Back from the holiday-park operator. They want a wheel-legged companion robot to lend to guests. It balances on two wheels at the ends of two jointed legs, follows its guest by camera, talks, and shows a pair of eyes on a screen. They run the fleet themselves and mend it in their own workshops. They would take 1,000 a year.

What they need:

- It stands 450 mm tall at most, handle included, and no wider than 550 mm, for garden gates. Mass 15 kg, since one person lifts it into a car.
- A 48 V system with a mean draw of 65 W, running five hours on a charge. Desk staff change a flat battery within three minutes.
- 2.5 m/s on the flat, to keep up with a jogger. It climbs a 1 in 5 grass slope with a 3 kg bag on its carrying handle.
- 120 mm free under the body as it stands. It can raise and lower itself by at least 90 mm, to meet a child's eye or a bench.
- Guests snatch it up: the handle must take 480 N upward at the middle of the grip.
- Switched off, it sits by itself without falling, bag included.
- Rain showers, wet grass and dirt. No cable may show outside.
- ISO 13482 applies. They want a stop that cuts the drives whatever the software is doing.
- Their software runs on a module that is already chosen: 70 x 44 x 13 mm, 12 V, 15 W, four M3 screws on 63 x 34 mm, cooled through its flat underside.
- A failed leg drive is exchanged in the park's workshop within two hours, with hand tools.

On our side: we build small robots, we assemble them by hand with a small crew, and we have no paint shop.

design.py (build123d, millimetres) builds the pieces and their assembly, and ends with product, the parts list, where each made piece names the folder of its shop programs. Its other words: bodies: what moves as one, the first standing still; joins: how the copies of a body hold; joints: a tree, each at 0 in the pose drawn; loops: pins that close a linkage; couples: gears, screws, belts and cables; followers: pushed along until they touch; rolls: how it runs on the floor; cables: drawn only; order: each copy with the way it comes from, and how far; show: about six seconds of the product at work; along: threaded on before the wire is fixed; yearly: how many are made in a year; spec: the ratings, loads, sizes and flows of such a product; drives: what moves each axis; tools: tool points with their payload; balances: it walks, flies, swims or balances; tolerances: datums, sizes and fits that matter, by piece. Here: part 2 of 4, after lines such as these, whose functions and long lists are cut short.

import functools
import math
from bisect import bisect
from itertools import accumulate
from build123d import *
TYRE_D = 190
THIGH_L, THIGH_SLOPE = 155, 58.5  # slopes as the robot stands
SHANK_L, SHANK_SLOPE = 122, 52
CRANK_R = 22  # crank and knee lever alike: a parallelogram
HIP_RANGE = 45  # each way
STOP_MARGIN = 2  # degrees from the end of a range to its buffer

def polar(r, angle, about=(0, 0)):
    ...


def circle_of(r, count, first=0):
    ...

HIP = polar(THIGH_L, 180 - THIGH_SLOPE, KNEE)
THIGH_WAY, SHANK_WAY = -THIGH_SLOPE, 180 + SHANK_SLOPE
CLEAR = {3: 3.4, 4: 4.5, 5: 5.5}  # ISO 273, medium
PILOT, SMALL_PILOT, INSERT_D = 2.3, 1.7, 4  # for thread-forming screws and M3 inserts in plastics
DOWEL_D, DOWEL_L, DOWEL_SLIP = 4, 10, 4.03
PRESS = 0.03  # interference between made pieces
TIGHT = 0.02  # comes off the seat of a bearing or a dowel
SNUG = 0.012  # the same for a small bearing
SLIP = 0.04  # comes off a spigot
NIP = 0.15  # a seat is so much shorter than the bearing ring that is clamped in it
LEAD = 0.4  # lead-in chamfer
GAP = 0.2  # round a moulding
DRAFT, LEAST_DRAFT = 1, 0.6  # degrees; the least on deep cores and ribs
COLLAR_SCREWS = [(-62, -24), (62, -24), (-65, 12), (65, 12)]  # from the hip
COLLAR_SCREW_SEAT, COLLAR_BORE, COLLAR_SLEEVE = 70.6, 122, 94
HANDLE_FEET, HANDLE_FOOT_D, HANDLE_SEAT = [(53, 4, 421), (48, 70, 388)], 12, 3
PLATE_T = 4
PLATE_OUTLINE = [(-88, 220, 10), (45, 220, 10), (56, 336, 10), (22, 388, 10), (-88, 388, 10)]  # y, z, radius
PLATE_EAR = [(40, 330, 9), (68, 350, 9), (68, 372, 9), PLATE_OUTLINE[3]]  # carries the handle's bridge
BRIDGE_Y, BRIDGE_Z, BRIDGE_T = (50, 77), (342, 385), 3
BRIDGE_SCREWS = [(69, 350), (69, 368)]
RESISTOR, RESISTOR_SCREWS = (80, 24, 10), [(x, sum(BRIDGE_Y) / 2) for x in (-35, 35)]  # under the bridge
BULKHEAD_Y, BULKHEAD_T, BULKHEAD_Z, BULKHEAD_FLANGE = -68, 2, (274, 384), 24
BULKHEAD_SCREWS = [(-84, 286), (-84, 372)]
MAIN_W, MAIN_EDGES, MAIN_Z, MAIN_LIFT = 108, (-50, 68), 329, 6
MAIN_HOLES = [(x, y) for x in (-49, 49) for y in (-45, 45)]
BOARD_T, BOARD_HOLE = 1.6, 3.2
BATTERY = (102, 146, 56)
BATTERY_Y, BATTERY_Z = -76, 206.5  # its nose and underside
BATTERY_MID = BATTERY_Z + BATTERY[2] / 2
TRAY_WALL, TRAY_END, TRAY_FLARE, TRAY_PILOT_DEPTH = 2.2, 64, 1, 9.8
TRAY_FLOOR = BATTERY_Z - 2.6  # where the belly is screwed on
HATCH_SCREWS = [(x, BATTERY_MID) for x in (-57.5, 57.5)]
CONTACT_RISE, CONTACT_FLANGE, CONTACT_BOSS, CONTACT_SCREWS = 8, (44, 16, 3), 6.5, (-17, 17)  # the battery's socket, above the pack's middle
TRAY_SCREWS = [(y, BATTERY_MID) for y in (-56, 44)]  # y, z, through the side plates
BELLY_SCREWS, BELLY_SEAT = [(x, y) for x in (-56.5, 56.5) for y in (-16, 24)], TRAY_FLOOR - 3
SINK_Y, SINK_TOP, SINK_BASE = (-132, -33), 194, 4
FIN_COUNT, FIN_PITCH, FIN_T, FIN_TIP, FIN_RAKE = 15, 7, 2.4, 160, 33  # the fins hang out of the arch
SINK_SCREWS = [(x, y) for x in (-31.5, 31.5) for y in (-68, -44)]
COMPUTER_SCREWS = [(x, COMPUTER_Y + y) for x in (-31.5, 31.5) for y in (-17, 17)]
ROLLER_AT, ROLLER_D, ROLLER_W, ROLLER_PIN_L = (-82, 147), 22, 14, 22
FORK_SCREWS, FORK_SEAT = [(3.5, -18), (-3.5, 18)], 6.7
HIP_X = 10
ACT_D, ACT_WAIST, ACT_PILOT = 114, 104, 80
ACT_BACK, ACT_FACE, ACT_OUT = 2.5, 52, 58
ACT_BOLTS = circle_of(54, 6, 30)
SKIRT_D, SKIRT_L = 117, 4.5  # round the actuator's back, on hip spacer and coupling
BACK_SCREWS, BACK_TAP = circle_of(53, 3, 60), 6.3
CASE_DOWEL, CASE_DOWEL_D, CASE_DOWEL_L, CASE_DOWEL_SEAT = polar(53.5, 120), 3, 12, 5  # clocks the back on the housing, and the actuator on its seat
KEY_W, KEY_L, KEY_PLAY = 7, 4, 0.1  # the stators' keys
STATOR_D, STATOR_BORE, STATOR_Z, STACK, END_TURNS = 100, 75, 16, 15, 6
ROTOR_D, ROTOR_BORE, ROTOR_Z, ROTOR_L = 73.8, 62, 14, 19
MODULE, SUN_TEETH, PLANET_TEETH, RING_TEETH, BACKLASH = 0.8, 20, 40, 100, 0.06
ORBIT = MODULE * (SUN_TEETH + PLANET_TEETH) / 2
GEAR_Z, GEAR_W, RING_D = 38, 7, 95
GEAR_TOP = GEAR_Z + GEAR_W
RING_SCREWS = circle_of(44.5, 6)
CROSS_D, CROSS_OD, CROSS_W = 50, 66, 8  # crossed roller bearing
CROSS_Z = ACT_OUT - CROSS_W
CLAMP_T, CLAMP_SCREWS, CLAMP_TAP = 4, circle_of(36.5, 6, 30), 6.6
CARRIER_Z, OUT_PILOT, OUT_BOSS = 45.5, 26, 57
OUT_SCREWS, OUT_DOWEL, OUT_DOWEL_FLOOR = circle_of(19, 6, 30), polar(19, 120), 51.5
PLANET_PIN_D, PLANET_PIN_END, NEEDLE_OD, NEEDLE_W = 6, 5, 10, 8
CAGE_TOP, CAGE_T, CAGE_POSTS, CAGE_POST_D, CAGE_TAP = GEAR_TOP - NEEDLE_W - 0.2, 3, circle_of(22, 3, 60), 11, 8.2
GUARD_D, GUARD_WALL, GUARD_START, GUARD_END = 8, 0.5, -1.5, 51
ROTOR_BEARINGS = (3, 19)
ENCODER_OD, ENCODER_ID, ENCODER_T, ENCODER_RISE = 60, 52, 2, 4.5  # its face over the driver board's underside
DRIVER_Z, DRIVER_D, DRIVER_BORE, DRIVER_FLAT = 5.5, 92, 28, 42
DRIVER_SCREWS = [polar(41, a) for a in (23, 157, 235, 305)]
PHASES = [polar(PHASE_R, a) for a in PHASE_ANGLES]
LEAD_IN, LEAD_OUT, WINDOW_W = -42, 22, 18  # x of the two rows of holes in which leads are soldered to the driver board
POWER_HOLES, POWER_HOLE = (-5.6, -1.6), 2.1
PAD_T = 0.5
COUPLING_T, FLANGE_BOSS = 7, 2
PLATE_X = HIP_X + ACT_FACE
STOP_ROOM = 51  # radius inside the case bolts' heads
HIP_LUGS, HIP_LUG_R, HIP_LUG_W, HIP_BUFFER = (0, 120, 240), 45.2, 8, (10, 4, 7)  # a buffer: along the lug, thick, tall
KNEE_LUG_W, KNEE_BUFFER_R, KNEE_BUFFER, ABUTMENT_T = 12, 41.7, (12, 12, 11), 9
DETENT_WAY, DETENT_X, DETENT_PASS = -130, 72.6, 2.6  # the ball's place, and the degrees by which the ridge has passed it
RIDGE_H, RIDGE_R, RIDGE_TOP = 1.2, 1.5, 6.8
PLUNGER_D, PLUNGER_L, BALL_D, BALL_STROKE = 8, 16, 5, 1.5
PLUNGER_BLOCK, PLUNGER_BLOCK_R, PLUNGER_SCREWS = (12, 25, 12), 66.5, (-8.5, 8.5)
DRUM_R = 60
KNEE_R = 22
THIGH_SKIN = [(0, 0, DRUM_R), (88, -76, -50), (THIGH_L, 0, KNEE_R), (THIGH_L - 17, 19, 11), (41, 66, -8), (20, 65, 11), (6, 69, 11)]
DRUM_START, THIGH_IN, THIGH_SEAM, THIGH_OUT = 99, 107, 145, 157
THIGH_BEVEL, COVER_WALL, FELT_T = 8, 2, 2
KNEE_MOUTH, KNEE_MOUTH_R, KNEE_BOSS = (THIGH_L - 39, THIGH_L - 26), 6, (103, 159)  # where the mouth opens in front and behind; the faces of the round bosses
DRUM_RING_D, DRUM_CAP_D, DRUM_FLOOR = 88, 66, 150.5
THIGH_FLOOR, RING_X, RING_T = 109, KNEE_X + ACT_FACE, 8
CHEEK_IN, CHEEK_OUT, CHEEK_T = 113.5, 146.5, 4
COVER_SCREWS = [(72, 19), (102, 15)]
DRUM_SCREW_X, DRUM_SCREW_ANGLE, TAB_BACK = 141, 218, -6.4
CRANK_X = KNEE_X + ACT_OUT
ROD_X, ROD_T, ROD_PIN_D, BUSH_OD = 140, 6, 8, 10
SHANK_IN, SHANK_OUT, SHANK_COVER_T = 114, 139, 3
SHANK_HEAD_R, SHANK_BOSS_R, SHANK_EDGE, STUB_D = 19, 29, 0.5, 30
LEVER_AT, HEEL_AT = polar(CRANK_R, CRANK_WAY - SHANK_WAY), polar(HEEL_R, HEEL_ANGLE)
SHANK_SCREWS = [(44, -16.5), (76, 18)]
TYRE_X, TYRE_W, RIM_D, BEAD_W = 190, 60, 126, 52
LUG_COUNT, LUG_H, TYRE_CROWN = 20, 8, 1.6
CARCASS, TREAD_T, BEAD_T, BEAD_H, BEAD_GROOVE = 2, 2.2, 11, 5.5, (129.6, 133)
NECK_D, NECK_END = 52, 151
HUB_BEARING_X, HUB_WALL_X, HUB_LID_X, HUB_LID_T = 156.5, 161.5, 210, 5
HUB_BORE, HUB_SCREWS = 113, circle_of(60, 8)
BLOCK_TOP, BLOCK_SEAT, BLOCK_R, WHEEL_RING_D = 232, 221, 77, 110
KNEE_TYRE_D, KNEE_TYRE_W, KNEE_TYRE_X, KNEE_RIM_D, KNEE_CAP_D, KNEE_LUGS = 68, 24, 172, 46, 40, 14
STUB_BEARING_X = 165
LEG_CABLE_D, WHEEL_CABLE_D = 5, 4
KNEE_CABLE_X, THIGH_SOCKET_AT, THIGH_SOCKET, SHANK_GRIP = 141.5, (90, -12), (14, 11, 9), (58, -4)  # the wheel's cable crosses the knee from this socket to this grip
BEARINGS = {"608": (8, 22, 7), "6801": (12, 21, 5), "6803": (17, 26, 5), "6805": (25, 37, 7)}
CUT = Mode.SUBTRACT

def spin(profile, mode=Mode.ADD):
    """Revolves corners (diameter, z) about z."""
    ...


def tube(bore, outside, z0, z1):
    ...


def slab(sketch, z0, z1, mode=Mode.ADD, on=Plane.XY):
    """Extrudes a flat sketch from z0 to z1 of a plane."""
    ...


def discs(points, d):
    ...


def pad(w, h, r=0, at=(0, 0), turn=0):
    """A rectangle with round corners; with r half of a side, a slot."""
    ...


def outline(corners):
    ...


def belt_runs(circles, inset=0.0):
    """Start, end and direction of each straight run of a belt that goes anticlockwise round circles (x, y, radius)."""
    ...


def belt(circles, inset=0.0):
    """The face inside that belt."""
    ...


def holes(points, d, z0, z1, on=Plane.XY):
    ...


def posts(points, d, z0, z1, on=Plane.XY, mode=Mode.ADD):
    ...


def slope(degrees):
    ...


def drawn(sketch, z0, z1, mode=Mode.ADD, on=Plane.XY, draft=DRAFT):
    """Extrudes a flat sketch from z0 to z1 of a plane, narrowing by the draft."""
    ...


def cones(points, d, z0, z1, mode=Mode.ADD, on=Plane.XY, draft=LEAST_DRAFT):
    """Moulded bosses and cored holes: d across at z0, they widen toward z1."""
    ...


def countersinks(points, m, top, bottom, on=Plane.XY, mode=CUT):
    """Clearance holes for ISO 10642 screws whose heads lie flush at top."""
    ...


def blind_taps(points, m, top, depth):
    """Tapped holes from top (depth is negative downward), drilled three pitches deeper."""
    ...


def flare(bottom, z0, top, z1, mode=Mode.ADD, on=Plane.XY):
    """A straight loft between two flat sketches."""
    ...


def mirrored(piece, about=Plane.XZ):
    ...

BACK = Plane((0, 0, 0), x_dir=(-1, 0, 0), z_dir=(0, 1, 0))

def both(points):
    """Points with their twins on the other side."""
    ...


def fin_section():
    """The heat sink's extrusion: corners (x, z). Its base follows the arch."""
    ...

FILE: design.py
SINK_TAPS = SINK_SCREWS + COMPUTER_SCREWS + [(x, ROLLER_AT[0] + y) for x, y in FORK_SCREWS]


def make_heat_sink():
    drop = SINK_TOP - FIN_TIP + 1
    with BuildPart() as sink:
        slab(outline(fin_section()), *SINK_Y, on=BACK)
        slab(outline([(SINK_Y[0], SINK_TOP), (SINK_Y[0], SINK_TOP - drop), (SINK_Y[0] + drop * slope(FIN_RAKE), SINK_TOP - drop)]), -60, 60, CUT, Plane.YZ)
        holes(SINK_TAPS, 3, SINK_TOP - SINK_BASE, SINK_TOP)
    return sink.part


FORK_TOP, FORK_HOLE = FIN_TIP - ROLLER_AT[1], DOWEL_D + 0.1
FORK_ROWS = [(-6, 21, 15, 6), (1, 24, 32, 9), (7, 29, 45, 12), (FORK_TOP, 32, 53, 13)]  # z, width, length, corner


def roller_well(more=0.0):
    with BuildPart() as well:
        drawn(pad(ROLLER_W + 1.5 + 2 * more, ROLLER_D + 3 + 2 * more, 1), FORK_TOP + 1, -7)
    return well.part


@functools.cache
def fork_moulding():
    """Built about the roller's pin."""
    with BuildPart() as inside:
        flare(pad(20.5, 27, 7), 3, pad(27.6, 48, 11), FORK_TOP)
        cones(FORK_SCREWS, 9.4, FORK_TOP, -5, CUT)
    with BuildPart() as fork:
        for z, *size in FORK_ROWS:
            with BuildSketch(Plane.XY.offset(z)):
                RectangleRounded(*size)
        loft()
        add([inside.part, roller_well()], mode=CUT)
        holes(FORK_SCREWS, CLEAR[3], 0, FORK_TOP)
        cones(FORK_SCREWS, 6, FORK_TOP - FORK_SEAT, -10, CUT)
    return fork.part


def make_roller_fork():
    with BuildPart() as fork:
        add(fork_moulding())
        holes([(0, 0)], FORK_HOLE, -20, 20, Plane.YZ)
    return fork.part


ROLLER_BORE = 4.2
ROLLER = [(ROLLER_BORE, -ROLLER_W / 2), (ROLLER_D - 6, -ROLLER_W / 2), (ROLLER_D, 3 - ROLLER_W / 2), (ROLLER_D, ROLLER_W / 2 - 3), (ROLLER_D - 6, ROLLER_W / 2), (ROLLER_BORE, ROLLER_W / 2)]


def turned(profile):
    with BuildPart() as piece:
        spin(profile)
    return piece.part


def make_belly_roller():
    return turned(ROLLER)


# ================================================================ leg covers
def drum_screws():
    """Planes whose z points out of the thigh's inner cover, at the screws that hold the outer one."""
    runs = belt_runs(THIGH_SKIN)
    spots = [(Vector(*polar(DRUM_R - 0.2, DRUM_SCREW_ANGLE)), Vector(*polar(1, DRUM_SCREW_ANGLE)))]
    spots += [(start + (end - start) * share, Vector(way.Y, -way.X)) for (start, end, way), share in ((runs[1], 0.12), (runs[3], 0.75))]
    return [Plane(at + Vector(0, 0, DRUM_SCREW_X), x_dir=(0, 0, 1), z_dir=out) for at, out in spots]


def knee_mouth(floor, more=0.0):
    """Where the shank and its lever leave the thigh; the floor is the side of a cover's boss."""
    way = math.copysign(1, THIGH_SEAM - floor)
    r = min(KNEE_MOUTH_R, abs(THIGH_SEAM - floor) - 0.5)
    with BuildPart() as mouth:
        for start, (y0, y1) in zip(KNEE_MOUTH, ((0, 45), (-45, 0))):
            corners = [(start + r, floor + way * r, r), (THIGH_L + 40, floor + way, 1), (THIGH_L + 40, floor + way * 50, 1), (start - 2, floor + way * 50, 1)]
            slab(belt(corners[::int(way)], -more), y0, y1, on=Plane.XZ)
    return mouth.part


def knee_boss(wall, root, face):
    """The round end of a thigh's cover; with wall, the room inside it."""
    with BuildPart() as boss:
        drawn(discs([(THIGH_L, 0)], 2 * (KNEE_R - 0.6 - wall)), root, face + math.copysign(wall, root - face), draft=3)
        fillet(boss.edges().group_by(Axis.Z)[-1 if face > root else 0], 4 - wall)
    return boss.part


def drum_end(wall):
    """The drum runs on into the collar."""
    d = 2 * (DRUM_R - wall - (THIGH_SEAM - DRUM_START) * slope(LEAST_DRAFT)) - GAP * (not wall)
    cones([(0, 0)], d, DRUM_START, THIGH_FLOOR, CUT if wall else Mode.ADD)


@functools.cache
def inner_cover_moulding():
    lean = (THIGH_SEAM - THIGH_FLOOR) * slope(LEAST_DRAFT)
    with BuildPart() as cover:
        drawn(belt(THIGH_SKIN), THIGH_SEAM, THIGH_FLOOR, draft=LEAST_DRAFT)
        drawn(belt(THIGH_SKIN, lean), THIGH_FLOOR, THIGH_IN, draft=20)
        drum_end(0)
        add(knee_boss(0, THIGH_FLOOR, KNEE_BOSS[0]))
        drawn(belt(THIGH_SKIN, COVER_WALL), THIGH_SEAM, THIGH_FLOOR, CUT, draft=LEAST_DRAFT)
        drum_end(COVER_WALL + 0.1)
        add([knee_boss(COVER_WALL, THIGH_FLOOR, KNEE_BOSS[0]), knee_mouth(CHEEK_IN - GAP)], mode=CUT)
        countersinks(COVER_SCREWS, 3, THIGH_IN, THIGH_FLOOR + 1)
    return cover.part


@functools.cache
def make_thigh_inner_cover_left():
    with BuildPart() as cover:
        add(inner_cover_moulding())
        for plane in drum_screws():
            countersinks([(0, 0)], 3, 0, -3, plane)
    return cover.part


THIGH_SHOULDER = THIGH_SEAM + 3
MOUTH_ROOF = THIGH_SHOULDER + 0.6


@functools.cache
def outer_cover_moulding():
    with BuildPart() as inside:
        slab(belt(THIGH_SKIN, COVER_WALL), THIGH_SEAM, THIGH_SHOULDER - 1)
        flare(belt(THIGH_SKIN, COVER_WALL), THIGH_SHOULDER - 1, belt(THIGH_SKIN, THIGH_BEVEL + 1), THIGH_OUT - COVER_WALL)
        add(knee_boss(COVER_WALL, THIGH_SHOULDER - 2, KNEE_BOSS[1]))
        cones([(0, 0)], DRUM_RING_D + 4.4, DRUM_FLOOR - COVER_WALL, THIGH_OUT, CUT, draft=DRAFT)
        for plane in drum_screws():  # tabs
            slab(pad(20, 7, 0, (THIGH_SEAM - DRUM_SCREW_X + 10, 0)), TAB_BACK, 0, CUT, plane)
    with BuildPart() as cover:
        slab(belt(THIGH_SKIN), THIGH_SEAM, THIGH_SHOULDER)
        flare(belt(THIGH_SKIN), THIGH_SHOULDER, belt(THIGH_SKIN, THIGH_BEVEL), THIGH_OUT)
        add(knee_boss(0, THIGH_SHOULDER - 2, KNEE_BOSS[1]))
        add([inside.part, knee_mouth(MOUTH_ROOF)], mode=CUT)
        cones([(0, 0)], DRUM_RING_D + GAP, DRUM_FLOOR, THIGH_OUT, CUT, draft=DRAFT)
        for plane in drum_screws():
            drawn(pad(-TAB_BACK - COVER_WALL, 7, 0, ((TAB_BACK - COVER_WALL) / 2, 0)), THIGH_SEAM - DRUM_SCREW_X, -3.5, on=Plane(plane.origin, plane.z_dir, (0, 0, 1)), draft=LEAST_DRAFT)
        for k in range(4):
            slab(pad(2, 16, 1, (68 + 5.5 * k, 21 - 1.3 * k), -35), THIGH_OUT - 0.6, THIGH_OUT, CUT)
    return cover.part


@functools.cache
def make_thigh_outer_cover_left():
    with BuildPart() as cover:
        add(outer_cover_moulding())
        for plane in drum_screws():
            holes([(0, 0)], PILOT, TAB_BACK - 1, -1, plane)
    return cover.part


def make_thigh_inner_cover_right():
    return mirrored(make_thigh_inner_cover_left())


def make_thigh_outer_cover_right():
    return mirrored(make_thigh_outer_cover_left())


HIP_SEAL = 2 * (DRUM_R - COVER_WALL) - 1, COLLAR_BORE + 0.6


def make_hip_seal():
    """Felt on the drum's end, which wipes the collar's bore"""
    return turned(tube(*HIP_SEAL, DRUM_START - FELT_T, DRUM_START))


def make_drum_ring():
    bore, outside = DRUM_CAP_D + 2 * GAP, DRUM_RING_D
    return turned([(bore, DRUM_FLOOR), (bore + 4, DRUM_FLOOR), (outside - 4.2, THIGH_OUT - 2.2), (outside - 4, DRUM_FLOOR), (outside, DRUM_FLOOR), (outside - 0.2, THIGH_OUT), (outside - 4, THIGH_OUT), (bore, DRUM_FLOOR + 2)])


def make_drum_cap():
    top = DRUM_FLOOR + 3.5
    with BuildPart() as cap:
        spin([(0, DRUM_FLOOR), (DRUM_CAP_D, DRUM_FLOOR), (DRUM_CAP_D, top - 1.5), (DRUM_CAP_D - 6, top), (0, top)])
        with BuildSketch(Plane.XY.offset(top)):
            for k in range(4):
                SlotArc(CenterArc((0, 0), 23, 15 + 90 * k, 60, mode=Mode.PRIVATE), 3.5)
        extrude(amount=-0.8, mode=CUT)
    return cap.part


SHANK_OUTLINE = [(0, 0, SHANK_HEAD_R), (SHANK_L, 0, SHANK_BOSS_R), (7, 34, -14), (*HEEL_AT, STUB_D / 2 + 0.5), (*LEVER_AT, 8.5)]
SHANK_FLOOR, CAP_HOLE = SHANK_IN + 3, 22
FUNNEL, HOOD_TOP = [(26, 4, 12), (SHANK_GRIP[0] - 5, SHANK_GRIP[1] + 0.5, 3.5)], CHEEK_OUT - GAP


def cable_way():
    """Under the shank's cover: a funnel, a slot that grips the cable, and room for it to dive into the shank"""
    (x, y), roof = SHANK_GRIP, KNEE_CABLE_X + WHEEL_CABLE_D / 2
    with BuildPart() as way:
        drawn(belt(FUNNEL, -GAP), SHANK_OUT, roof + 1, draft=3)
        drawn(pad(26, WHEEL_CABLE_D + 0.1, 2.05, (x + 7, y)), SHANK_OUT, roof)
        drawn(pad(20, WHEEL_CABLE_D + 1, 2.5, (x + 20, y)), SHANK_OUT, KNEE_CABLE_X)
    return way.part


@functools.cache
def make_shank_cover_left():
    (x, y), top = SHANK_GRIP, SHANK_OUT + SHANK_COVER_T
    with BuildPart() as cover:
        drawn(belt([(0, 0, SHANK_HEAD_R), (SHANK_L, 0, SHANK_BOSS_R)], SHANK_EDGE), SHANK_OUT, top, draft=10)
        drawn(belt(FUNNEL, -2.8), top, HOOD_TOP, draft=12)  # the knee's cable swings under this hood
        drawn(pad(40, 10, 5, (x + 13, y)), top, HOOD_TOP - 0.6, draft=12)
        cones([(0, 0)], 2 * 25, SHANK_OUT, HOOD_TOP, CUT, draft=3)
        holes([(SHANK_L, 0)], NECK_D + 2 * GAP, SHANK_OUT, top)
        add(cable_way(), mode=CUT)
        countersinks(SHANK_SCREWS, 3, top, SHANK_OUT)
    return cover.part


def make_shank_cover_right():
    return mirrored(make_shank_cover_left())


def dome(d, edge, rise, z, way=1):
    """Half of the section of a shallow round cap on z."""
    with BuildSketch() as half:
        with BuildLine():
            Polyline((0, z + way * rise), (0, z), (d / 2, z), (d / 2, z + way * edge))
            TangentArc((0, z + way * rise), (d / 2, z + way * edge), tangent=(1, 0))
        make_face()
    return Plane.XZ * half.sketch


CAP_BORE, CAP_POST_W, CAP_SLIT, CAP_NOTCH = 18.4, 7, 1.2, (10, 8, 1, (1.5 - SHANK_BOSS_R, 0))  # the notch takes a blade


def make_shank_cap():
    with BuildPart() as cap:
        revolve(dome(2 * SHANK_BOSS_R - 3, 2, 4, SHANK_IN, -1), Axis.Z)
        hoop, foot, top = CAP_HOLE - 2 * GAP, SHANK_FLOOR - 0.15, SHANK_FLOOR + 3.2
        drawn(discs([(0, 0)], hoop), SHANK_IN, top)
        cones([(0, 0)], CAP_BORE, SHANK_IN, top, CUT)
        with BuildPart():  # two barbs with 45 degree backs on a springy hoop: the cap snaps off to show the axle's screws and plug
            spin([(hoop - 1, foot), (hoop - 0.3, foot), (CAP_HOLE + 1, foot + 0.8), (CAP_HOLE + 1, foot + 1.2), (hoop - 0.4, top), (hoop - 1, top)])
            slab(pad(5, 30), foot, top, Mode.INTERSECT)
        slab(pad(30, 30) - pad(30, CAP_POST_W), SHANK_IN, SHANK_FLOOR - 0.4, CUT)
        slab(pad(CAP_SLIT, 30), SHANK_IN, top, CUT)  # parts the hoop at its barbs into four free arms
        slab(pad(*CAP_NOTCH), SHANK_IN - 1, SHANK_IN, CUT)
    return cap.part


# ================================================================ tyres and wheel covers
def tyre_section(radius, half, rim, bead, shoulder, crown=0.0):
    """Tread, round shoulders and bulging side walls, in the plane of the axle."""
    wall = [(rim, bead), (rim + (radius - rim) / 5, bead), (rim + (radius - rim) / 2.6, half), (radius - crown, half)]
    bends, crowned = [half / 15, half / 6, shoulder], crown > 0
    with BuildSketch(Plane.XZ) as flat:
        with BuildLine():
            FilletPolyline(*wall, *[(radius + crown / 8, 0)] * crowned, *[(r, -z) for r, z in wall[::-1]], radius=bends + [2 * half] * crowned + bends[::-1])
            Line((rim, -bead), (rim, bead))
        make_face()
    return flat.sketch


def chevrons(radius, half, count):
    """Two staggered rows of lugs, each from the middle out over a shoulder."""
    rows = [(-0.06, -0.46, 0.26, 0), (0.5, 0.02, 0.3, 0.02), (0.82, 0.17, 0.31, 0.12), (1, 0.23, 0.32, 0.36)]  # across, round the tyre, width and drop, in half widths
    sections = []
    for across, along, wide, drop in rows:
        top, root = radius - drop * half, radius - (0.22 + 0.48 * max(across, 0.5)) * half
        corners = [(root, -wide * half * 0.95), (top, -wide * half * 0.36), (top, wide * half * 0.36), (root, wide * half * 0.95)]
        sections.append(Wire.make_polygon([(*c, across * half) for c in corners]).rotate(Axis.Z, math.degrees(along * half / radius)))
    lug = Solid.make_loft(sections, ruled=True)
    twin = lug.mirror(Plane.XY)
    return [(twin if k % 2 else lug).rotate(Axis.Z, (k + 0.25) * 180 / count) for k in range(2 * count)]


def tyre_room(play=0.0):
    """Inside the carcass, between the beads."""
    rim, top, half, toe = RIM_D / 2, TYRE_D / 2 - LUG_H - TREAD_T - play, TYRE_W / 2 - 1 - CARCASS - play, BEAD_W / 2 - BEAD_T - play
    with BuildSketch(Plane.XZ) as flat:
        with BuildLine():
            wall = [(rim, toe), (rim + BEAD_H + play, toe), (rim + BEAD_H + play, half - 2), (rim + BEAD_H + 3, half), (top, half)]
            FilletPolyline(*wall, *[(r, -z) for r, z in wall[::-1]], radius=[1, 0.5, 2, 9, 9, 2, 0.5, 1])
            Line((rim, -toe), (rim, toe))
        make_face()
    return flat.sketch


def treaded(carcass, radius, half, count):
    with BuildPart() as tyre:
        revolve(carcass, Axis.Z)
        add(chevrons(radius, half, count))
    return tyre.part


@functools.cache
def tyre_outside():
    radius, half = TYRE_D / 2, TYRE_W / 2
    return treaded(tyre_section(radius - LUG_H, half - 1, RIM_D / 2, BEAD_W / 2, 10, TYRE_CROWN), radius, half, LUG_COUNT)


@functools.cache
def knee_tyre_outside():
    radius, half = KNEE_TYRE_D / 2, KNEE_TYRE_W / 2
    return treaded(tyre_section(radius - 1.8, half - 0.4, KNEE_RIM_D / 2, half - 1, 3.4, 1), radius, half, KNEE_LUGS)


def make_tyre():
    with BuildPart() as tyre:
        add(tyre_outside())
        revolve(tyre_room(), Axis.Z, mode=CUT)
        for side in (1, -1):  # the beads are cored to even walls
            spin(tube(*BEAD_GROOVE, side * (BEAD_W / 2 - BEAD_T + CARCASS), side * TYRE_W / 2), CUT)
    return tyre.part


def make_tyre_insert():
    with BuildPart() as foam:
        revolve(tyre_room(GAP), Axis.Z)
    return foam.part


def make_knee_tyre():
    half = KNEE_TYRE_W / 2 - CARCASS
    with BuildPart() as tyre:
        add(knee_tyre_outside())
        revolve(tyre_section(KNEE_TYRE_D / 2 - 4.8, half - 0.4, KNEE_RIM_D / 2, half - 0.8, 2), Axis.Z, mode=CUT)  # semi-pneumatic
    return tyre.part


BEAD_OUT = TYRE_X + BEAD_W / 2
LID_TOP = HUB_LID_X + HUB_LID_T


def make_wheel_cover():
    seam, side = BLOCK_SEAT, TYRE_X + TYRE_W / 2 + 0.3
    with BuildPart() as block:  # four of them tie ring and cap together
        slab(outline([(39, 226), (44, seam), (BLOCK_R, seam), (BLOCK_R - 0.05, 223), (71, 229.5), (62, BLOCK_TOP), (47, BLOCK_TOP)]), -8, 8, on=Plane.XZ)
        drawn(pad(100, 16, 0, (50, 0)), seam, BLOCK_TOP, Mode.INTERSECT)
    with BuildPart() as cover:
        spin([(114.3, LID_TOP), (118.2, LID_TOP), (118.5, seam), (122, 223), (130.6, 222.2), (131, BEAD_OUT), (135, BEAD_OUT), (135.4, side), (149, side), (149, 222.5), (121, 225.5), (114, seam)])  # bead ring
        spin([(0, 233.8), (14, 233.8), (17.4, 225.5), (76, 225.5), (85, 219), (89.8, 219), (90, seam), (80, 228), (21.6, 228), (19, 235), (14, 238), (9, 238), (9, 236), (0, 236)])  # hub cap and nub
        cones(HUB_SCREWS[::2], 9.6, LID_TOP, seam)
        with PolarLocations(0, 4):
            add(block.part)
        for k in range(4):  # the blocks are cored
            for r0, r1, floor, roof in ((37, 48, 218, 225.5), (46, 54.4, 218, 229.6), (64.8, 70.4, LID_TOP, 227.4)):
                drawn(Rot(0, 0, 90 * k) * pad(r1 - r0, 11.4, 1.2, ((r0 + r1) / 2, 0)), floor, roof, CUT)
        holes(HUB_SCREWS[::2], CLEAR[3], LID_TOP, BLOCK_TOP)
        cones(HUB_SCREWS[::2], 7.2, BLOCK_SEAT, BLOCK_TOP, CUT)
        holes(HUB_SCREWS[1::2], 8, LID_TOP, LID_TOP + 2.2)  # over the lid's screws
    return cover.part


def make_wheel_ring():
    return turned([(84, LID_TOP), (87.4, LID_TOP), (87.6, 217), (106.6, 217.6), (106.8, LID_TOP), (WHEEL_RING_D, LID_TOP), (WHEEL_RING_D - 0.2, 219.8), (106, 219.8), (92, 219), (84.2, 219)])


STUB_CLIP_X = STUB_BEARING_X + 2 * BEARINGS["608"][2]


def make_knee_cap():
    face, foot = KNEE_HUB_OUT, STUB_CLIP_X + GAP
    spigot = Plane.XZ * outline([(9.15, foot), (10.85, foot), (10.95, face + 4), (9.05, face + 4)])  # keeps the bearings in
    with BuildPart() as cap:
        revolve(dome(KNEE_CAP_D, 1.5, 6.5, face) - (dome(KNEE_CAP_D - 5, 0.3, 4.4, face) - spigot) + spigot, Axis.Z)
    return cap.part


# ================================================================ frame
def beside(r, angle, offset, about=(0, 0)):
    """A place so far anticlockwise of a ray."""
    return polar(offset, angle + 90, polar(r, angle, about))


BLOCK_SCREWS = [beside(PLUNGER_BLOCK_R, DETENT_WAY, offset, HIP) for offset in PLUNGER_SCREWS]
PLATE_HOLES = [(HIP[0] + y, HIP[1] + z) for z, y in ACT_BOLTS] + BULKHEAD_SCREWS + TRAY_SCREWS + BRIDGE_SCREWS + BLOCK_SCREWS
PLATE_TAPS = [(HIP[0] + y, HIP[1] + z) for y, z in COLLAR_SCREWS]


def make_side_plate():
    """x is the robot's y, and y its height. Both sides take the same plate."""
    swing, flank_at = HIP_RANGE + STOP_MARGIN, HIP_LUG_W / 2 + HIP_BUFFER[1]
    with BuildPart() as plate:
        slab(belt(PLATE_OUTLINE) + belt(PLATE_EAR), 0, PLATE_T)
        holes([HIP], ACT_PILOT + 0.3, 0, PLATE_T)
        for way in [THIGH_WAY + lug for lug in HIP_LUGS]:  # the coupling's lugs run here, and stop on the tongues between
            ends = [[beside(r, way + k * swing, k * flank_at, HIP) for r in (35, 90)] for k in (-1, 1)]
            slab(discs([HIP], 2 * STOP_ROOM) & outline([HIP, *ends[0], polar(90, way, HIP), *ends[1][::-1]]), 0, PLATE_T, CUT)
        holes(PLATE_HOLES, CLEAR[3], 0, PLATE_T)
        holes(PLATE_TAPS, 3, 0, PLATE_T)
        slab(pad(80, 30, 10, (HIP[0], 238)), 0, PLATE_T, CUT)
    return plate.part


CLINCH_HOLE = 4.2
MAIN = Plane((0, BULKHEAD_Y - BULKHEAD_T - MAIN_LIFT, MAIN_Z), x_dir=(1, 0, 0), z_dir=(0, -1, 0))
BULKHEAD_WINDOW = (76, 70, 10)

def make_handle_bridge():
    """Takes the handle's pull to the side plates, and the braking resistor's heat."""
    low, top = BRIDGE_Z
    channel = lambda t: pad(2 * (PLATE_X - t), 120 - 2 * t, 2 * BRIDGE_T - t, (0, top - 60))
    with BuildPart() as bridge:
        slab((channel(0) - channel(BRIDGE_T)) & pad(200, 60, 0, (0, low + 30)), *BRIDGE_Y, on=BACK)
        holes(both([HANDLE_FEET[1][:2]]), CLEAR[5], top - BRIDGE_T, top)
        holes(RESISTOR_SCREWS, CLINCH_HOLE, top - BRIDGE_T, top)
        holes(BRIDGE_SCREWS, CLINCH_HOLE, -70, 70, Plane.YZ)
    return bridge.part


PLUNGER_Z = DETENT_X - PLATE_X - PLATE_T


def make_plunger_block():
    """x points away from the hip."""
    with BuildPart() as block:
        slab(pad(*PLUNGER_BLOCK[:2]), 0, PLUNGER_BLOCK[2])
        holes([(0, y) for y in PLUNGER_SCREWS], 3, 0, PLUNGER_BLOCK[2])
        holes([(0, PLUNGER_Z)], PLUNGER_D, -PLUNGER_BLOCK[0], PLUNGER_BLOCK[0], Plane.YZ)
    return block.part


def make_park_plunger():
    """Its nose lies on z = 0, a ball's stroke behind the ball's tip."""
    bore, floor = BALL_D + 0.06, BALL_D
    with BuildPart() as plunger:
        spin([(bore - 0.3, 0), (PLUNGER_D - 1, 0), (PLUNGER_D, 0.5), (PLUNGER_D, PLUNGER_L), (0, PLUNGER_L), (0, floor), (bore, floor), (bore, 0.7), (bore - 0.3, 0.2)])
        with BuildSketch(Plane.XY.offset(PLUNGER_L)):
            RegularPolygon(2, 6, major_radius=False)
        extrude(amount=-3, mode=CUT)
    return plunger.part


def make_park_ball():
    with BuildPart() as ball:
        with Locations((0, 0, BALL_D / 2 - BALL_STROKE)):
            Sphere(BALL_D / 2)
    return ball.part


def make_bulkhead():
    tip = BULKHEAD_Y - BULKHEAD_FLANGE
    channel = lambda t: pad(2 * (PLATE_X - t), 100 - 2 * t, 2 * BULKHEAD_T - t, (0, BULKHEAD_Y - 50))
    with BuildPart() as bulkhead:
        slab((channel(0) - channel(BULKHEAD_T)) & pad(200, 60, 0, (0, tip + 30)), *BULKHEAD_Z)
        holes(MAIN_HOLES, CLINCH_HOLE, -10, 0, MAIN)
        slab(pad(*BULKHEAD_WINDOW), -10, 0, CUT, MAIN)
        holes(BULKHEAD_SCREWS, CLINCH_HOLE, -70, 70, Plane.YZ)
    return bulkhead.part


def skirt(face):
    """The inside of an actuator's seat on z = face, from its mouth down to the bore."""
    mouth = face + SKIRT_L
    return [(ACT_D + 2 * LEAD, mouth), (ACT_D, mouth - LEAD), (ACT_D, face), (STATOR_D, face)]


SPACER_END = HIP_X + SKIRT_L
HIP_SPACER = [(SKIRT_D, -SPACER_END), (SKIRT_D, SPACER_END), *skirt(HIP_X), *[(d, -z) for d, z in skirt(HIP_X)[::-1]]]
SPACER_DOWELS, CASE_DOWEL_SLIP = [(CASE_DOWEL[0], side * CASE_DOWEL[1]) for side in (1, -1)], CASE_DOWEL_D + 0.03
SPACER_GAP = (30, 30, 0, (ACT_D / 2, 0))


def make_hip_spacer():
    with BuildPart() as spacer:
        spin(HIP_SPACER)
        slab(pad(*SPACER_GAP), -SPACER_END, SPACER_END, CUT)  # cables come in from above
        holes(ACT_BOLTS, 3, -HIP_X, HIP_X)
        holes(SPACER_DOWELS, CASE_DOWEL_SLIP, -HIP_X, HIP_X)
    return spacer.part


TRAY_NOSE = BATTERY_Y - TRAY_WALL
CONTACT_AT, CONTACT_SEAT = (0, BATTERY_MID + CONTACT_RISE), TRAY_NOSE - CONTACT_BOSS
CONTACT_HOLES = [(x, CONTACT_AT[1]) for x in CONTACT_SCREWS]


TRAY_MOUTH = (BATTERY[0] + 0.5, BATTERY[2])


def tray_room():
    """It narrows toward the socket, as the pack does."""
    mouth = lambda more: pad(TRAY_MOUTH[0] + 2 * more, TRAY_MOUTH[1] + 2 * more, 2 + more, (0, BATTERY_MID))
    with BuildPart() as room:
        drawn(mouth(0), TRAY_END, BATTERY_Y, on=BACK, draft=LEAST_DRAFT)
        drawn(mouth(TRAY_FLARE), TRAY_END, TRAY_END - 5, on=BACK, draft=15)
    return room.part


@functools.cache
def make_battery_tray():
    def outside(y):
        half, high = (size / 2 + TRAY_WALL - (TRAY_END - y) * slope(LEAST_DRAFT) for size in TRAY_MOUTH)
        side = [(half - 2.4, -high), (half - 0.2, 2.2 - high), (half + 0.3, 0), (half - 0.2, high - 2.2), (half - 2.4, high)]
        return outline([(x, BATTERY_MID + z) for x, z in side + [(-x, -z) for x, z in side]])

    with BuildPart() as tray:
        flare(outside(TRAY_NOSE), TRAY_NOSE, outside(TRAY_END), TRAY_END, on=BACK)
        posts(TRAY_SCREWS, 7.5, -PLATE_X, PLATE_X, Plane.YZ)
        for x, y in BELLY_SCREWS:
            drawn(pad(14, 7.6, 3.8, (x - math.copysign(3.2, x), y)), BATTERY_MID, TRAY_FLOOR, draft=LEAST_DRAFT)
        posts(HATCH_SCREWS, 9, TRAY_END - 7, TRAY_END, BACK)
        drawn(pad(24.4, 14.4, 4, CONTACT_AT), TRAY_NOSE, CONTACT_SEAT, on=BACK)
        cones(CONTACT_HOLES, 6, CONTACT_SEAT, TRAY_NOSE, on=BACK)
        add(tray_room(), mode=CUT)
        for y in (-40, 26):
            slab(pad(74, 50, 10, (0, y)), BATTERY_Z - 5, BATTERY_Z + 70, CUT)
        drawn(pad(20.6, 10.6, 2.2, CONTACT_AT), CONTACT_SEAT, BATTERY_Y, CUT, BACK, LEAST_DRAFT)
        holes(CONTACT_HOLES, PILOT, CONTACT_SEAT, BATTERY_Y - 1.2, BACK)
        for side in (1, -1):
            holes(TRAY_SCREWS, PILOT, side * (PLATE_X - TRAY_PILOT_DEPTH), side * PLATE_X, Plane.YZ)
        holes(BELLY_SCREWS, PILOT, TRAY_FLOOR, TRAY_FLOOR + 12)
        cones(BELLY_SCREWS, 3.4, TRAY_FLOOR + 11, BATTERY_MID, CUT)
        holes(HATCH_SCREWS, INSERT_D, TRAY_END - 7, TRAY_END, BACK)
    return tray.part


# ================================================================ leg actuator
def tooth_space(teeth, tip, root, thinner):
    """Corners and mid points of an involute gear with a tooth on x: for each tooth, its two flanks, one from root to tip, the other from tip to root."""
    pitch = MODULE * teeth / 2
    base = pitch * math.cos(math.radians(20))
    involute = lambda r: math.sqrt((r / base) ** 2 - 1) - math.acos(base / r) if r > base else 0
    half = lambda r: math.degrees((math.pi * MODULE / 2 - thinner) / (2 * pitch) + involute(pitch) - involute(r))
    radii = (pitch - root * MODULE, pitch, pitch + tip * MODULE)
    return [([polar(r, k * 360 / teeth - half(r)) for r in radii], [polar(r, k * 360 / teeth + half(r)) for r in radii[::-1]]) for k in range(teeth)]


def gear(flanks):
    with BuildSketch() as flat:
        with BuildLine():
            for (up, down), (onward, _) in zip(flanks, flanks[1:] + flanks[:1]):
                ThreePointArc(*up)
                Line(up[-1], down[0])
                ThreePointArc(*down)
                Line(down[-1], onward[0])
        make_face()
    return flat.sketch


FLANGE_T, BACK_FLANGE_T, BACK_FLANGE_D = 5, 9, ACT_D - 0.1
HOUSING_OUTSIDE = [(BACK_FLANGE_D, ACT_BACK), (BACK_FLANGE_D, ACT_BACK + BACK_FLANGE_T), (ACT_WAIST, ACT_BACK + BACK_FLANGE_T), (ACT_WAIST, ACT_FACE - FLANGE_T), (ACT_D, ACT_FACE - FLANGE_T), (ACT_D, ACT_FACE),
                   (ACT_PILOT - SLIP, ACT_FACE), (ACT_PILOT - SLIP, ACT_OUT + 0.7), (ACT_PILOT - 1.6, ACT_OUT + 1.5)]
CLAMP_SEAT = CROSS_Z + NIP
HOUSING_INSIDE = [(61, ACT_OUT + 1.5), (61, ACT_OUT), (CROSS_OD, ACT_OUT), (CROSS_OD, CLAMP_SEAT + LEAD), (CROSS_OD + 2 * LEAD, CLAMP_SEAT), (82, CLAMP_SEAT), (82, GEAR_TOP), (RING_D, GEAR_TOP), (RING_D, GEAR_Z + LEAD),
                  (RING_D + 2 * LEAD, GEAR_Z), (97, GEAR_Z), (97, STATOR_Z + STACK), (STATOR_D + 0.05, STATOR_Z + STACK), (STATOR_D + 0.05, ACT_BACK + LEAD), (STATOR_D + 2 * LEAD, ACT_BACK)]
CABLE_NOTCH_W, CABLE_NOTCH_TOP = KEY_W, STATOR_Z + KEY_L + GAP  # the stator's key lies in the notch's end
FLANGE_NOTCH = (14, CABLE_NOTCH_W, 3.5, (ACT_WAIST / 2 + 7, 0))  # passes the wheel's lead


def cable_notch():
    return pad(20, CABLE_NOTCH_W, 0, (ACT_WAIST / 2 + 2, 0))


@functools.cache
def make_actuator_housing():
    with BuildPart() as housing:
        spin(HOUSING_OUTSIDE + HOUSING_INSIDE)
        holes(ACT_BOLTS, CLEAR[3], 0, ACT_FACE)
        countersinks(RING_SCREWS, 3, ACT_FACE, GEAR_TOP)
        blind_taps(CLAMP_SCREWS, 3, CLAMP_SEAT, CLAMP_TAP)
        blind_taps(BACK_SCREWS, 3, ACT_BACK, BACK_TAP)
        holes([CASE_DOWEL], CASE_DOWEL_D - TIGHT, ACT_BACK, ACT_BACK + CASE_DOWEL_SEAT + 0.5)
        holes([CASE_DOWEL], CASE_DOWEL_D - 0.2, ACT_BACK, ACT_BACK + CASE_DOWEL_SEAT + 1.5)
        slab(cable_notch(), 0, CABLE_NOTCH_TOP, CUT)
        slab(pad(*FLANGE_NOTCH), ACT_FACE - FLANGE_T, ACT_FACE, CUT)
    return housing.part


def lead_windows():
    """Room under a driver board for its two leads, whose cores fan out to their holes."""
    return pad(31, WINDOW_W, 3.5, (LEAD_IN + 11.5, 0)) + pad(27, WINDOW_W, 3.5, (LEAD_OUT + 9.5, 0))


BACK_Z, BED_Z, POCKET_DEPTH, PHASE_CLEAR = -1, DRIVER_Z - PAD_T, 3.5, 8
BACK_BOSS_D, BACK_BOSS_TOP = 26, ROTOR_BEARINGS[1] + BEARINGS["6801"][2]
BACK_OUTSIDE = [(STATOR_D - 3, BACK_Z), (STATOR_D - 3, 0), (ACT_D - 2 * LEAD, 0), (ACT_D - SLIP, LEAD), (ACT_D - SLIP, ACT_BACK), (STATOR_D, ACT_BACK), (STATOR_D, BED_Z - LEAD), (STATOR_D - 2 * LEAD, BED_Z), (BACK_BOSS_D, BED_Z), (BACK_BOSS_D, BACK_BOSS_TOP)]
BACK_INSIDE = [(21 + 2 * LEAD, BACK_BOSS_TOP), (21 - SNUG, BACK_BOSS_TOP - LEAD), (21 - SNUG, ROTOR_BEARINGS[0]), (19, ROTOR_BEARINGS[0]), (19, BACK_Z)]


def back_windows():
    return lead_windows() + pad(30, CABLE_NOTCH_W, 3.5, (ACT_WAIST / 2, 0))


def bed_pocket():
    with BuildSketch() as flat:
        SlotArc(CenterArc((0, 0), 28, 222, 96, mode=Mode.PRIVATE), 17)
    return flat.sketch


@functools.cache
def make_actuator_back():
    with BuildPart() as back:
        spin(BACK_OUTSIDE + BACK_INSIDE)
        slab(back_windows(), BACK_Z, BED_Z, CUT)
        slab(bed_pocket(), BED_Z - POCKET_DEPTH, BED_Z, CUT)
        holes(ACT_BOLTS, CLEAR[3], BACK_Z, BED_Z)
        countersinks(BACK_SCREWS, 3, 0, ACT_BACK)
        holes([CASE_DOWEL], CASE_DOWEL_SLIP, 0, ACT_BACK)
        holes(DRIVER_SCREWS, 3, BACK_Z, BED_Z)
        holes(PHASES, PHASE_CLEAR, BACK_Z, BED_Z)
    return back.part


def driver_outline():
    return (discs([(0, 0)], DRIVER_D) & pad(200, 200, 0, (DRIVER_FLAT - 100, 0))) - discs([(0, 0)], DRIVER_BORE) - discs(DRIVER_SCREWS, BOARD_HOLE)


PHASE_PIN, PHASE_HOLE = 2.2, 2.5


def make_driver_board():
    with BuildPart() as board:
        slab(driver_outline() - discs(PHASES, PHASE_HOLE) - discs([(x, y) for x in (LEAD_IN, LEAD_OUT) for y in POWER_HOLES], POWER_HOLE), 0, BOARD_T)
    return board.part


def make_driver_pad():
    with BuildPart() as sheet:
        slab(driver_outline() - lead_windows() - bed_pocket() - discs(PHASES, 5.4), 0, PAD_T)
    return sheet.part


SUN_SEAT_D, SUN_BORE, SUN_END = 13.8, 9, GEAR_TOP
HUB_WEB, HUB_BOSS_TOP = 27, GEAR_Z - 1
SUN_KNURL = (HUB_WEB + 4, HUB_BOSS_TOP - 0.5)  # takes the rotor's torque; the ground seat before it centres the hub
SUN_TIP_D = MODULE * (SUN_TEETH + 2)
SUN_SHAFT = [(11.4, 0.8), (12, 1.1), (12, 1.9), (11.5, 1.9), (11.5, ROTOR_BEARINGS[0]), (12, ROTOR_BEARINGS[0]), (12, BACK_BOSS_TOP), (SUN_SEAT_D - 0.6, BACK_BOSS_TOP), (SUN_SEAT_D + PRESS, BACK_BOSS_TOP + 0.8),
             (SUN_SEAT_D + PRESS, HUB_BOSS_TOP), (SUN_TIP_D, HUB_BOSS_TOP), (SUN_TIP_D, SUN_END - 0.6), (SUN_TIP_D - 1.2, SUN_END), (SUN_BORE, SUN_END), (SUN_BORE, 0.8)]


def make_sun_shaft():
    with BuildPart() as shaft:
        spin(SUN_SHAFT)
        slab(discs([(0, 0)], SUN_TIP_D + 2) - gear(tooth_space(SUN_TEETH, 1.02, 1.25, BACKLASH)), HUB_BOSS_TOP, SUN_END, CUT)
    return shaft.part


PLANET_TIP_D = MODULE * (PLANET_TEETH + 2)
PLANET_BORE, PIN_JOURNAL = NEEDLE_OD - SNUG, PLANET_PIN_D - 0.01  # N6 and h6, for the drawn cup
PLANET_BLANK = [(PLANET_BORE, GEAR_TOP - NEEDLE_W), (14, GEAR_TOP - NEEDLE_W), (14, GEAR_Z), (PLANET_TIP_D, GEAR_Z), (PLANET_TIP_D, GEAR_TOP), (NEEDLE_OD + 0.6, GEAR_TOP), (PLANET_BORE, GEAR_TOP - 0.3)]


def make_planet():
    with BuildPart() as planet:
        spin(PLANET_BLANK)
        slab(discs([(0, 0)], PLANET_TIP_D + 2) - gear(tooth_space(PLANET_TEETH, 1.02, 1.25, BACKLASH)), GEAR_Z, GEAR_TOP, CUT)
    return planet.part


RING_GAPS = tooth_space(RING_TEETH, 1.25, 1, -BACKLASH)
RING_BLANK = [(MODULE * (RING_TEETH - 2) - 0.2, GEAR_Z), (RING_D - SLIP, GEAR_Z), (RING_D - SLIP, GEAR_TOP - LEAD), (RING_D - 1, GEAR_TOP), (MODULE * (RING_TEETH - 2) - 0.2, GEAR_TOP)]


def make_ring_gear():
    with BuildPart() as ring:
        spin(RING_BLANK)
        slab(gear(RING_GAPS), GEAR_Z, GEAR_TOP, CUT)
        holes(RING_SCREWS, 3, GEAR_Z, GEAR_TOP)
    return ring.part


PIN_FOOT, PIN_TIP, PIN_SHOULDER = CAGE_TOP - CAGE_T + 0.1, CARRIER_Z + CAGE_T - 0.1, CAGE_TOP + 0.15  # its shoulders lie between carrier and cage
PLANET_PIN = [(0, PIN_FOOT), (PLANET_PIN_END - 0.6, PIN_FOOT), (PLANET_PIN_END, PIN_FOOT + 0.3), (PLANET_PIN_END, PIN_SHOULDER), (PIN_JOURNAL, PIN_SHOULDER), (PIN_JOURNAL, CARRIER_Z), (PLANET_PIN_END, CARRIER_Z),
              (PLANET_PIN_END, PIN_TIP - 0.3), (PLANET_PIN_END - 0.6, PIN_TIP), (0, PIN_TIP)]


def make_planet_pin():
    return turned(PLANET_PIN)


GUARD_HOLE, CARRIER_D, CARRIER_SEAT, CARRIER_END = GUARD_D + 0.03, 59, CROSS_D - 0.01, ACT_OUT - NIP  # h5: the slim ring is clamped, not pressed
CARRIER_OUTSIDE = [(CARRIER_D, CARRIER_Z), (CARRIER_D, CROSS_Z), (CARRIER_SEAT, CROSS_Z), (CARRIER_SEAT, CARRIER_END - LEAD), (CROSS_D - 2 * LEAD, CARRIER_END)]
CARRIER_INSIDE = [(OUT_PILOT + 2 * LEAD, CARRIER_END), (OUT_PILOT, CARRIER_END - LEAD), (OUT_PILOT, GUARD_END), (GUARD_HOLE, GUARD_END), (GUARD_HOLE, CARRIER_Z)]
PLANET_SPOTS = circle_of(ORBIT, 3)
PLANET_HOLE, PLANET_HOLE_END, CAGE_HOLE = PLANET_PIN_END - TIGHT, PIN_TIP + 0.4, PLANET_PIN_END + TIGHT


def make_carrier():
    with BuildPart() as carrier:
        spin(CARRIER_OUTSIDE + CARRIER_INSIDE)
        posts(CAGE_POSTS, CAGE_POST_D, CAGE_TOP, CARRIER_Z)
        blind_taps(CAGE_POSTS, 4, CAGE_TOP, CAGE_TAP)
        holes(PLANET_SPOTS, PLANET_HOLE, CARRIER_Z, PLANET_HOLE_END)
        holes(PLANET_SPOTS, PLANET_PIN_END - 0.2, CARRIER_Z, PLANET_HOLE_END + 0.5)
        holes(OUT_SCREWS, 4, CARRIER_Z, ACT_OUT)
        holes([OUT_DOWEL], DOWEL_D - TIGHT, OUT_DOWEL_FLOOR, ACT_OUT)
        holes([OUT_DOWEL], DOWEL_D - 0.2, OUT_DOWEL_FLOOR - 0.5, ACT_OUT)
    return carrier.part


def make_planet_cage():
    """Screwed to the carrier's posts, it holds the pins' other ends."""
    with BuildPart() as cage:
        spin(tube(24, CARRIER_D, CAGE_TOP - CAGE_T, CAGE_TOP))
        holes(PLANET_SPOTS, CAGE_HOLE, CAGE_TOP - CAGE_T, CAGE_TOP)
        holes(CAGE_POSTS, CLEAR[4], CAGE_TOP - CAGE_T, CAGE_TOP)
    return cage.part


def make_cable_guard():
    """In the hips only: one end is bonded in the carrier, the other turns in the grommet."""
    return turned(tube(GUARD_D - 2 * GUARD_WALL, GUARD_D, GUARD_START, GUARD_END))


BEARING_CLAMP = tube(61, 81.6, CROSS_Z - CLAMP_T, CROSS_Z)


def make_bearing_clamp():
    with BuildPart() as clamp:
        spin(BEARING_CLAMP)
        countersinks(CLAMP_SCREWS, 3, CROSS_Z - CLAMP_T, CROSS_Z)
    return clamp.part


ENCODER_Z = DRIVER_Z + ENCODER_RISE
ROTOR_HUB_OUTSIDE = [(66, ENCODER_Z), (66, ROTOR_Z), (ROTOR_BORE - 0.05, ROTOR_Z), (ROTOR_BORE - 0.05, HUB_WEB + 3 - LEAD), (ROTOR_BORE - 1, HUB_WEB + 3), (22, HUB_WEB + 3), (22, HUB_BOSS_TOP)]
ROTOR_HUB_INSIDE = [(SUN_SEAT_D, HUB_BOSS_TOP), (SUN_SEAT_D, HUB_WEB), (57, HUB_WEB), (57, ENCODER_Z + ENCODER_T), (ENCODER_OD + 0.1, ENCODER_Z + ENCODER_T), (ENCODER_OD + 0.1, ENCODER_Z)]
HUB_WINDOWS = circle_of(20.5, 6), 11


def make_rotor_hub():
    with BuildPart() as hub:
        spin(ROTOR_HUB_OUTSIDE + ROTOR_HUB_INSIDE)
        holes(*HUB_WINDOWS, HUB_WEB, HUB_WEB + 3)
    return hub.part


ROTOR_SPACER = tube(18, 20.9, ROTOR_BEARINGS[0] + BEARINGS["6801"][2], ROTOR_BEARINGS[1])


def make_rotor_spacer():
    return turned(ROTOR_SPACER)


def stator_stack(bore, outside, z, length, gap_d, slots):
    """A key on its seat sets the angle of the phase pins."""
    with BuildPart() as stack:
        spin(tube(bore, outside, z, z + length))
        slab(pad(4, KEY_W - KEY_PLAY, 0, ((bore + outside - gap_d) / 2, 0)), z, z + KEY_L)
        with Locations((0, 0, z + length / 2)):
            with PolarLocations(gap_d / 2, slots):
                Box(2.4, 1.2, length, mode=CUT)
    return stack.part


def windings(bore, outside, z, length, tall, slots, lead_from, lead_to):
    """The coils' ends on both faces of a stack, and the three phase pins."""
    with BuildPart() as coils:
        for face, way in ((z, -1), (z + length, 1)):
            spin([(bore, face), (outside, face), (outside, face + way * tall * 0.7), (outside - tall * 0.6, face + way * tall), (bore + tall * 0.6, face + way * tall), (bore, face + way * tall * 0.7)])
            with Locations((0, 0, face + way * tall)):
                with PolarLocations((bore + outside) / 4, slots):
                    Box((outside - bore) / 2 + 2, 1.2, tall * 1.5, mode=CUT)
        point = lead_to - math.copysign(1, lead_to - lead_from)
        add([Pos(*at) * spin([(0, lead_from), (PHASE_PIN, lead_from), (PHASE_PIN, point), (PHASE_PIN / 2, lead_to), (0, lead_to)], Mode.PRIVATE) for at in PHASES])
    return coils.part


def magnet_ring(bore, outside, z, length, gap_d, poles):
    with BuildPart() as ring:
        spin(tube(bore, outside, z, z + length))
        with Locations((0, 0, z + length / 2)):
            with PolarLocations(gap_d / 2, poles):
                Box(4, 0.5, length, mode=CUT)
    return ring.part


def make_motor_stack():
    return stator_stack(STATOR_BORE, STATOR_D, STATOR_Z, STACK, STATOR_BORE, 24)


def make_motor_windings():
    return windings(STATOR_BORE + 2.6, STATOR_D - 5, STATOR_Z, STACK, END_TURNS, 24, STATOR_Z - 1, DRIVER_Z - 1.5)


def make_motor_rotor():
    return magnet_ring(ROTOR_BORE, ROTOR_D, ROTOR_Z, ROTOR_L, ROTOR_D, 28)


def make_encoder_ring():
    """It has its motor's poles. The sensor under it reads the field across and along the ring, 90 degrees apart."""
    return turned(tube(ENCODER_ID, ENCODER_OD, 0, ENCODER_T))


def make_output_bearing_inner():
    return turned([(CROSS_D, 0), (56, 0), (56, 0.6), (59.6, 0.6), (59.6, CROSS_W - 0.6), (56, CROSS_W - 0.6), (56, CROSS_W), (CROSS_D, CROSS_W)])


def make_output_bearing_outer():
    return turned(tube(60, CROSS_OD, 0, CROSS_W))


def make_needle_bearing():
    return turned(tube(PLANET_PIN_D + 0.02, NEEDLE_OD, 0, NEEDLE_W))


LEAD_Z, WAIST_R, WHEEL_BEND = 2.8, 54.6, 3 * WHEEL_CABLE_D  # a lead under the driver board, and along the housing


def potting(lead):
    """Shuts the housing's notch, and holds the lead in it."""
    with BuildPart() as seal:
        slab(pad(4, CABLE_NOTCH_W, 0, (STATOR_D / 2, 0)), 0, STATOR_Z)
        add(lead, mode=CUT)
    return seal.part


def make_hip_potting():
    return potting(Solid.make_cylinder(LEG_CABLE_D / 2, ACT_D, Plane((0, 0, LEAD_Z), z_dir=(1, 0, 0))))


def make_knee_potting():
    return potting(Solid.make_torus(WHEEL_BEND, WHEEL_CABLE_D / 2, Plane((WAIST_R - WHEEL_BEND, 0, LEAD_Z + WHEEL_BEND), x_dir=(-1, 0, 0), z_dir=(0, 1, 0))))


# ================================================================ what bolts to an actuator's output
NOSE_Z, CABLE_BORE = -2, 14
OUTPUT_NOSE = [(OUT_PILOT - SLIP - 2 * LEAD, NOSE_Z), (OUT_PILOT - SLIP, NOSE_Z + LEAD), (OUT_PILOT - SLIP, 0), (OUT_BOSS, 0), (OUT_BOSS, FLANGE_BOSS)]
COUPLING_WEB = COUPLING_T - 1.2
COUPLING_END = COUPLING_T + SKIRT_L
COUPLING_OUTSIDE = OUTPUT_NOSE + [(SKIRT_D, FLANGE_BOSS), (SKIRT_D, COUPLING_END)]
COUPLING_INSIDE = skirt(COUPLING_T) + [(STATOR_D, COUPLING_WEB), (CABLE_BORE, COUPLING_WEB), (CABLE_BORE, NOSE_Z)]
COUPLING_SLOT, COUPLING_GROOVE, GROOVE_FLOOR = (28, CABLE_NOTCH_W, 3.5, (-10.5, 0)), (24, CABLE_NOTCH_W, 3.5, (-23, 0)), FLANGE_BOSS + 1
HIP_LUG_TIP = ACT_FACE - ACT_OUT + 0.5
RIDGE_ANGLE = DETENT_WAY - THIGH_WAY + HIP_RANGE - DETENT_PASS


def hip_lugs():
    return Sketch() + [pad(HIP_BUFFER[0], HIP_LUG_W, 0, polar(HIP_LUG_R + 0.1, way), way) for way in HIP_LUGS]


def coupling_rim():
    """With a ridge for each side of the robot."""
    with BuildSketch() as rim:
        Circle(SKIRT_D / 2)
        with Locations(*[polar(SKIRT_D / 2 + RIDGE_H - RIDGE_R, side * RIDGE_ANGLE) for side in (1, -1)]):
            Circle(RIDGE_R)
        fillet([v for v in rim.vertices() if abs(v.Y) > 1 and abs(math.hypot(v.X, v.Y) - SKIRT_D / 2) < 0.01], 3.2)
    return rim.sketch


def make_coupling():
    with BuildPart() as coupling:
        spin(COUPLING_OUTSIDE + COUPLING_INSIDE)
        slab(coupling_rim() - discs([(0, 0)], ACT_D + 1), FLANGE_BOSS, RIDGE_TOP)
        slab(hip_lugs(), HIP_LUG_TIP, FLANGE_BOSS)
        countersinks(OUT_SCREWS, 4, COUPLING_WEB, NOSE_Z)
        holes([OUT_DOWEL], DOWEL_SLIP, NOSE_Z, COUPLING_T)
        holes([CASE_DOWEL], CASE_DOWEL_SLIP, 0, COUPLING_T)
        holes(ACT_BOLTS, 3, 0, COUPLING_T)
        slab(pad(*COUPLING_SLOT), NOSE_Z, COUPLING_T, CUT)
        slab(pad(*COUPLING_GROOVE), GROOVE_FLOOR, COUPLING_T, CUT)
    return coupling.part


CRANK_T, CRANK_BOSS = 6, FLANGE_BOSS + 0.5
CRANK_LUG, CRANK_LUG_TOP = (27, KNEE_LUG_W, 2, (-37, 0)), CHEEK_OUT - CRANK_X
ROD_SEAT_D, ROD_SEAT, ROD_SCREW_SINK = 12, 2, 0.2  # a rod pin's seat, H7, its depth, and that of its screw's head


def rod_pin_seat(at, top, bottom):
    holes([at], ROD_SEAT_D, top - ROD_SEAT, top)
    countersinks([at], 4, bottom + ROD_SCREW_SINK, top)


def make_crank():
    with BuildPart() as crank:
        spin([(0, NOSE_Z), *OUTPUT_NOSE, (0, FLANGE_BOSS)])
        slab(pad(*CRANK_LUG) + discs([(0, 0)], 60), CRANK_BOSS, CRANK_T)
        posts([(0, 0)], OUT_BOSS, FLANGE_BOSS, CRANK_BOSS)
        fillet([e for e in crank.edges().filter_by(Axis.Z) if -31 < e.center().X < -28 and abs(abs(e.center().Y) - KNEE_LUG_W / 2) < 1], 6)
        slab(pad(*CRANK_LUG), CRANK_T, CRANK_LUG_TOP)
        countersinks(OUT_SCREWS, 4, CRANK_T, NOSE_Z)
        holes([OUT_DOWEL], DOWEL_SLIP, NOSE_Z, CRANK_T)
        rod_pin_seat((CRANK_R, 0), CRANK_T, 0)
    return crank.part


ROD_CLIP_X = ROD_X + ROD_T + 0.1
ROD_FOOT, ROD_JOURNAL, ROD_COLLAR = SHANK_OUT - ROD_SEAT, ROD_PIN_D - 0.02, ROD_SEAT_D - 0.02  # f7; a screw draws the collar down on its seat's floor, which takes the rod's moment
ROD_PIN = [(4, ROD_FOOT), (ROD_COLLAR - 0.6, ROD_FOOT), (ROD_COLLAR, ROD_FOOT + 0.3), (ROD_COLLAR, ROD_X - 0.1), (ROD_JOURNAL, ROD_X - 0.1),
           (ROD_JOURNAL, ROD_CLIP_X - 0.1), (7.6, ROD_CLIP_X - 0.1), (7.6, ROD_CLIP_X + 0.8), (ROD_JOURNAL, ROD_CLIP_X + 0.8), (ROD_JOURNAL, ROD_CLIP_X + 1.6), (ROD_JOURNAL - 0.6, ROD_CLIP_X + 1.9), (4, ROD_CLIP_X + 1.9)]
ROD_ROOT_R, ROD_BUSH_EDGE = 0.5, 0.3  # the journal's root, and the chamfer in an ISO 3547 bush, which clears it


def make_rod_pin():
    with BuildPart() as pin:
        spin(ROD_PIN)
        shoulder = pin.faces().filter_by(Plane.XY).sort_by(Axis.Z)[1]
        fillet(shoulder.inner_wires()[0].edges(), ROD_ROOT_R)
    return pin.part


def make_knee_rod():
    with BuildPart() as rod:
        with BuildSketch(Plane.XY.offset(ROD_X)) as flat:
            with Locations((0, 0), (THIGH_L, 0)):
                Circle(7.75)
            Rectangle(THIGH_L, 9, align=(Align.MIN, Align.CENTER))
            fillet([v for v in flat.vertices() if abs(abs(v.Y) - 4.5) < 0.01], 12)
        extrude(amount=ROD_T)
        holes([(0, 0), (THIGH_L, 0)], BUSH_OD, ROD_X, ROD_X + ROD_T)  # H7
    return rod.part
